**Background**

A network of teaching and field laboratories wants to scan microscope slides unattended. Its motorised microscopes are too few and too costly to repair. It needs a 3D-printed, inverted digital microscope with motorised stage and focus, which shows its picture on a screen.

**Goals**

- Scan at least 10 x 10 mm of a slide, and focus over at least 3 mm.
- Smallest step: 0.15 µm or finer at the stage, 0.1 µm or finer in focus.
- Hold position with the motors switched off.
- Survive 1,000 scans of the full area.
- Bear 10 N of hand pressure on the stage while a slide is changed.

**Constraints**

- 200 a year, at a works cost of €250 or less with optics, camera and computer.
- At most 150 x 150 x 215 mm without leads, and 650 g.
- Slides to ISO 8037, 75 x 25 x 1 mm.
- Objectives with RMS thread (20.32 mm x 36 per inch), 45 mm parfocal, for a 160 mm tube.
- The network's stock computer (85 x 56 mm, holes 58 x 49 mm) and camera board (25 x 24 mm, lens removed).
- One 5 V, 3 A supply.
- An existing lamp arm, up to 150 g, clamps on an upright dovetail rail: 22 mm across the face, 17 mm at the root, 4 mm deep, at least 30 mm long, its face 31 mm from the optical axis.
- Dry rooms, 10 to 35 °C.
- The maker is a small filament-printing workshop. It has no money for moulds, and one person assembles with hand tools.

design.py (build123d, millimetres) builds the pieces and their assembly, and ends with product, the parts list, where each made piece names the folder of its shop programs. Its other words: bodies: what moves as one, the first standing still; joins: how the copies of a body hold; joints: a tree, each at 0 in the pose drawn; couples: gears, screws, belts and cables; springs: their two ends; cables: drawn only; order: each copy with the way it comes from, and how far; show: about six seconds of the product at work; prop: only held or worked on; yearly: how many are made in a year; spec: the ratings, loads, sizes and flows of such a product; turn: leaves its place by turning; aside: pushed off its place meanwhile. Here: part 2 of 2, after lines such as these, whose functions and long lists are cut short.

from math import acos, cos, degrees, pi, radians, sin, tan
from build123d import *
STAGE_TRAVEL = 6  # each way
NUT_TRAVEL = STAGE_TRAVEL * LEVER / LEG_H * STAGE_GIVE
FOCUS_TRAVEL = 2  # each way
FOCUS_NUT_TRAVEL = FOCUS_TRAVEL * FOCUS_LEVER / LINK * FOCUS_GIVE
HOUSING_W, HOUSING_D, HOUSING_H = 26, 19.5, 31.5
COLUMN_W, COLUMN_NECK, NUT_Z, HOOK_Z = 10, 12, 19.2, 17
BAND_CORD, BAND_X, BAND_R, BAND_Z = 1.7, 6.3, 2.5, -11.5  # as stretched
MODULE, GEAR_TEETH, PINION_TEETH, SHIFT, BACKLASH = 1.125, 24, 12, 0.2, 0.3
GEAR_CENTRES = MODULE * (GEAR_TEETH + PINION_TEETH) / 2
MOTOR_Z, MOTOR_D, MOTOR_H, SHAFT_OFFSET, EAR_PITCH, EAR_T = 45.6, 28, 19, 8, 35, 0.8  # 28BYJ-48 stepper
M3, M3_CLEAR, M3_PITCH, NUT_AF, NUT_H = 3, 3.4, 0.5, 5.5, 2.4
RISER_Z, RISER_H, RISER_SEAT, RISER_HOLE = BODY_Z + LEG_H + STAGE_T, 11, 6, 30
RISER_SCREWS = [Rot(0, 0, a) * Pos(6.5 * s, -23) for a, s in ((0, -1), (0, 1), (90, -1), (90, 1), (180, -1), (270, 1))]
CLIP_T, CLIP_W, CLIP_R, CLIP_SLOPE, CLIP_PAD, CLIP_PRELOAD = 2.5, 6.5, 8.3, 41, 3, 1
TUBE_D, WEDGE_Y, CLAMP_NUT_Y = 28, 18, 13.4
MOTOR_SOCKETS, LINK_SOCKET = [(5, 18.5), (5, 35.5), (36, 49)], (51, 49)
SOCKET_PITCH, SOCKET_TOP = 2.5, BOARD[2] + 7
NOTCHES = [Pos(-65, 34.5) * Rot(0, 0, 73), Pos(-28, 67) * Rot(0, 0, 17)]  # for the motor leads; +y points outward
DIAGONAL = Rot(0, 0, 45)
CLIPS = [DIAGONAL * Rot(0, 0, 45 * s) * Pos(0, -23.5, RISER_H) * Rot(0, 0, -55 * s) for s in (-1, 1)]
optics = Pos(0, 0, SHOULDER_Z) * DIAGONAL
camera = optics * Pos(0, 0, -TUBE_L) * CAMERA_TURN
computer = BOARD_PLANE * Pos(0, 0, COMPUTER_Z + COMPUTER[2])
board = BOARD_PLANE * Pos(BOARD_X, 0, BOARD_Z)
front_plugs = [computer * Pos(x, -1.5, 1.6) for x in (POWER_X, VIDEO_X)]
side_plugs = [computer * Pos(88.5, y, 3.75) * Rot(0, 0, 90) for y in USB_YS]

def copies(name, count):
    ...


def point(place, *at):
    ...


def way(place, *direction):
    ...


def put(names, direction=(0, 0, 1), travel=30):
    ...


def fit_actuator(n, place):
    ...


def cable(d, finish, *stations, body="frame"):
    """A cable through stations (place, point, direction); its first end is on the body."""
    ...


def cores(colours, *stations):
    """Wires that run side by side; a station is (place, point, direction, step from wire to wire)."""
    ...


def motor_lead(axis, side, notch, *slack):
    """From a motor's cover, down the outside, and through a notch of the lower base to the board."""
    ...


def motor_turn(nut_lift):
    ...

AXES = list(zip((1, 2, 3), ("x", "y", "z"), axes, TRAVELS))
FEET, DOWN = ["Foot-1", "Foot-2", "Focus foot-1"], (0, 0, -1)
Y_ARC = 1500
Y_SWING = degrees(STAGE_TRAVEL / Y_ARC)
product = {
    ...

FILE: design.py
    "bodies": {
        "frame": ["Lower base-1"],
        "stage": ["Riser-1", "Slide-1", *copies("Riser screw", 6), *copies("Riser nut", 6), *copies("Clip", 2), *copies("Clip insert", 2), *copies("Clip screw", 2)],
        "optics": ["Optics tube-1", "Objective-1", "Tube lens-1", "Clamp nut-1", "Clamp washer-1", "Clamp screw-1", "Camera-1", "Camera cover-1",
                   *copies("Camera insert", 2), *copies("Camera screw", 2)],
        **{f"{a} {body}": [f"{name}-{n}" for name in names] for n, a, _, _ in AXES
           for body, names in (("pinion", ("Motor shaft", "Pinion")), ("gear", ("Gear", "Lead screw")), ("nut", ("Drive nut",)))},
    },

    "joins": [
        *[[f"{a}-{n}", f"{b}-{n}", "press"] for n in (1, 2, 3) for a, b in (("Pinion", "Motor shaft"), ("Lead screw", "Gear"))],
        # The inserts are knurled and melted in
        *[[name, host, "press"] for piece, count, host in (
            ("Motor insert", 6, "Main body-1"), ("Dovetail insert", 2, "Main body-1"), ("Clip insert", 2, "Riser-1"),
            ("Base insert", 4, "Upper base-1"), ("Stack insert", 3, "Upper base-1"), ("Camera insert", 2, "Optics tube-1")) for name in copies(piece, count)],
        ["Tube lens-1", "Optics tube-1", "glue"],
        ["Slide-1", "Riser-1", "rests"],  # and the clips press it down with 1.1 N each
        # The plugs are held by the spring contacts of their sockets
        *[[name, "Computer-1", "press"] for name in ("Power plug-1", "Video plug-1", *copies("USB plug", 2))],
    ],
    "joints": [
        *[{"name": f"{a} {name}", "type": kind, "on": "frame", "moves": f"{a} {body}", "at": point(place, *at), "axis": way(place, 0, 0, 1), "range": [-end, end]}
          for _, a, place, travel in AXES for name, kind, body, at, end in (
              ("motor", "hinge", "pinion", (0, GEAR_CENTRES, MOTOR_Z), motor_turn(travel)),
              ("screw", "hinge", "gear", (0, 0, HOUSING_H), travel / M3_PITCH * 360),
              ("column", "slide", "nut", (0, 0, NUT_Z), travel))],
        # The carriage swings on its two links, 0.1 off a straight line at the ends
        {"name": "focus", "type": "slide", "on": "frame", "moves": "optics", "at": point(optics, 0, WEDGE_Y, 0), "axis": [0, 0, 1], "range": [-FOCUS_TRAVEL, FOCUS_TRAVEL]},
        # The riser is screwed to the stage, which stays level on the main body's four legs and goes 6 each way in X and in Y.
        {"name": "stage", "type": "turn-slide", "on": "frame", "moves": "stage", "at": [-Y_ARC, 0, RISER_Z], "axis": [1, 0, 0], "about": [0, 0, 1],
         "range": {"slide": [-STAGE_TRAVEL, STAGE_TRAVEL], "turn": [-Y_SWING, Y_SWING]}},
    ],
    "couples": [
        *[{"follows": f"{a} screw", "drive": f"{a} motor", "ratio": -PINION_TEETH / GEAR_TEETH, "between": [f"Gear-{n}", f"Pinion-{n}"]} for n, a, _, _ in AXES],
        # The oiled screws lock themselves, so the coils are off between moves and the motors stay cool on their lugs
        *[{"follows": f"{a} column", "drive": f"{a} screw", "ratio": -M3_PITCH / 360, "between": [f"Drive nut-{n}", f"Lead screw-{n}"]} for n, a, _, _ in AXES],
        # These three go through levers of the main body, not through teeth
        {"follows": "stage.slide", "drive": "x column", "ratio": STAGE_TRAVEL / NUT_TRAVEL, "between": ["Riser-1", "Drive nut-1"]},
        {"follows": "stage.turn", "drive": "y column", "ratio": -Y_SWING / NUT_TRAVEL, "between": ["Riser-1", "Drive nut-2"]},
        {"follows": "focus", "drive": "z column", "ratio": -FOCUS_TRAVEL / FOCUS_NUT_TRAVEL, "between": ["Optics tube-1", "Drive nut-3"]},
    ],
    "springs": [{"copy": f"Band-{n}", "from": ["frame", point(place, 0, 0, BAND_Z)], "to": [f"{a} nut", point(place, 0, 0, HOOK_Z + BAND_R)]} for n, a, place, _ in AXES],
    "cables": [
        *[cable(4, "black rubber", (place, (0, -grip - 6.5, 0), (0, -1, 0)), (place, (0, -55, -14), (0, -1, -1)), (place, (-4, -95, 2 - place.position.Z), (0, -1, 0)))
          for place, grip in zip(front_plugs, (18, 16.5))],
        *[cable(4, "black rubber", (place, (0, -23, 0), (0, -1, 0)), (place, (0, -55, -8), (0, -2, -1)), (place, (0, -110, 2 - place.position.Z), (0, -1, 0)))
          for place in side_plugs],
        *motor_lead(0, 1, NOTCHES[0], (board, (-10, 42, 6), (1, -1, 0), (1.3, 0, 0)), (board, (-6, 12, -1), (0, -1, 0), (1.3, 0, 0)), (board, (-5, 2, 7), (0, 0, 1), (1.3, 0, 0))),
        *motor_lead(1, -1, NOTCHES[1]),
        *motor_lead(2, 1, NOTCHES[1] * Pos(0, 1.4, -1.4)),
        cable(2, "white plastic", (camera, (0, -9.5, -2.2), (0, -1, 0)), (computer, (46.5, 11, 5.5), DOWN), body="optics"),
        *cores(("red", "black", "green", "white"), *((place, at, along, (SOCKET_PITCH, 0, 0)) for place, at, along in (  # 5 V and serial link
            (computer, (14.7, 53.8, 8.5), (0, 0, 1)), (computer, (10, 62, 6), DOWN), (computer, (10, 62, -6), DOWN), (board, (*LINK_SOCKET, SOCKET_TOP), DOWN)))),
    ],
    "spec": {
        "volts": 5, "watts": 9, "grams": 550,
        # Each motor lifts its column against the band, 32 N at most, and the hinges, 5 N
        "work": [{"drive": f"{a} motor", "by": "motor", "out": f"{a} column", "travel": 2 * travel, "newtons": 37, "rated": 34} for _, a, _, travel in AXES],
    },
    "order": [
        {"put": ["Lower base-1"]}, put("Motor board-1"), put(copies("Board screw", 4)),
        {"group": "optics", "steps": [
            {"put": ["Optics tube-1"]}, put("Tube lens-1"), put("Objective-1"), put("Clamp nut-1"),
            put(copies("Camera insert", 2), DOWN), put("Camera-1", DOWN), put("Camera cover-1", DOWN), put(copies("Camera screw", 2), DOWN)]},
        {"group": "riser", "steps": [{"put": ["Riser-1"]}, put(copies("Clip insert", 2))]},
        {"group": "microscope", "steps": [
            {"put": ["Main body-1"]}, put(copies("Dovetail insert", 2)),
            *[{"put": [f"Riser nut-{k + 1}"], "path": [way(place, 0, 14, 0), [0, 0, 10]]} for k, place in enumerate(RISER_SCREWS)],
            put("@optics", DOWN, 75), put("Clamp washer-1", way(optics, 0, 1, 0), 85), put("Clamp screw-1", way(optics, 0, 1, 0), 85),
            *[step for n, _, place, _ in AXES for step in fit_actuator(n, place)], put("@riser"), put(copies("Riser screw", 6))]},
        {"group": "upper half", "steps": [
            {"put": ["Upper base-1"]}, put(copies("Base insert", 4)), put(copies("Stack insert", 3), DOWN),
            put("Computer-1", way(computer, 1, 0, 0), 100), put(copies("Computer screw", 4), travel=50),
            put("@microscope", travel=40), put(copies("Body screw", 4), travel=70)]},
        # The motors' leads and the link are plugged into the open lower base, and the leads are laid into its notches
        put("@upper half"), put(copies("Base screw", 3), DOWN, 40), put(copies("Clip", 2)),
        # The first slide goes under the loose clips, which are swivelled onto it and then screwed down
        {**put("Slide-1", way(DIAGONAL, -1, 0, 0), 75), "aside": {name: [0, 0, CLIP_PRELOAD] for name in copies("Clip", 2)}},
        *[{"put": [f"Clip screw-{k + 1}"], "path": [[0, 0, 8.3], way(place, 8, 0, 0)]} for k, place in enumerate(CLIPS)],
        put("Dovetail-1"), put(copies("Dovetail screw", 2), travel=55),
        put(["Power plug-1", "Video plug-1"], way(computer, 0, -1, 0)), put(copies("USB plug", 2), way(computer, 1, 0, 0)),
    ],
    "show": [
        {"move": {"z motor": -motor_turn(FOCUS_NUT_TRAVEL)}, "seconds": 0.8}, {"move": {"z motor": 0}, "seconds": 0.8},
        {"move": {"x motor": motor_turn(NUT_TRAVEL)}, "seconds": 1}, {"move": {"x motor": -motor_turn(NUT_TRAVEL)}, "seconds": 1.8},
        {"move": {"y motor": motor_turn(NUT_TRAVEL)}, "seconds": 1}, {"move": {"x motor": 0, "y motor": 0}, "seconds": 1},
    ],
}
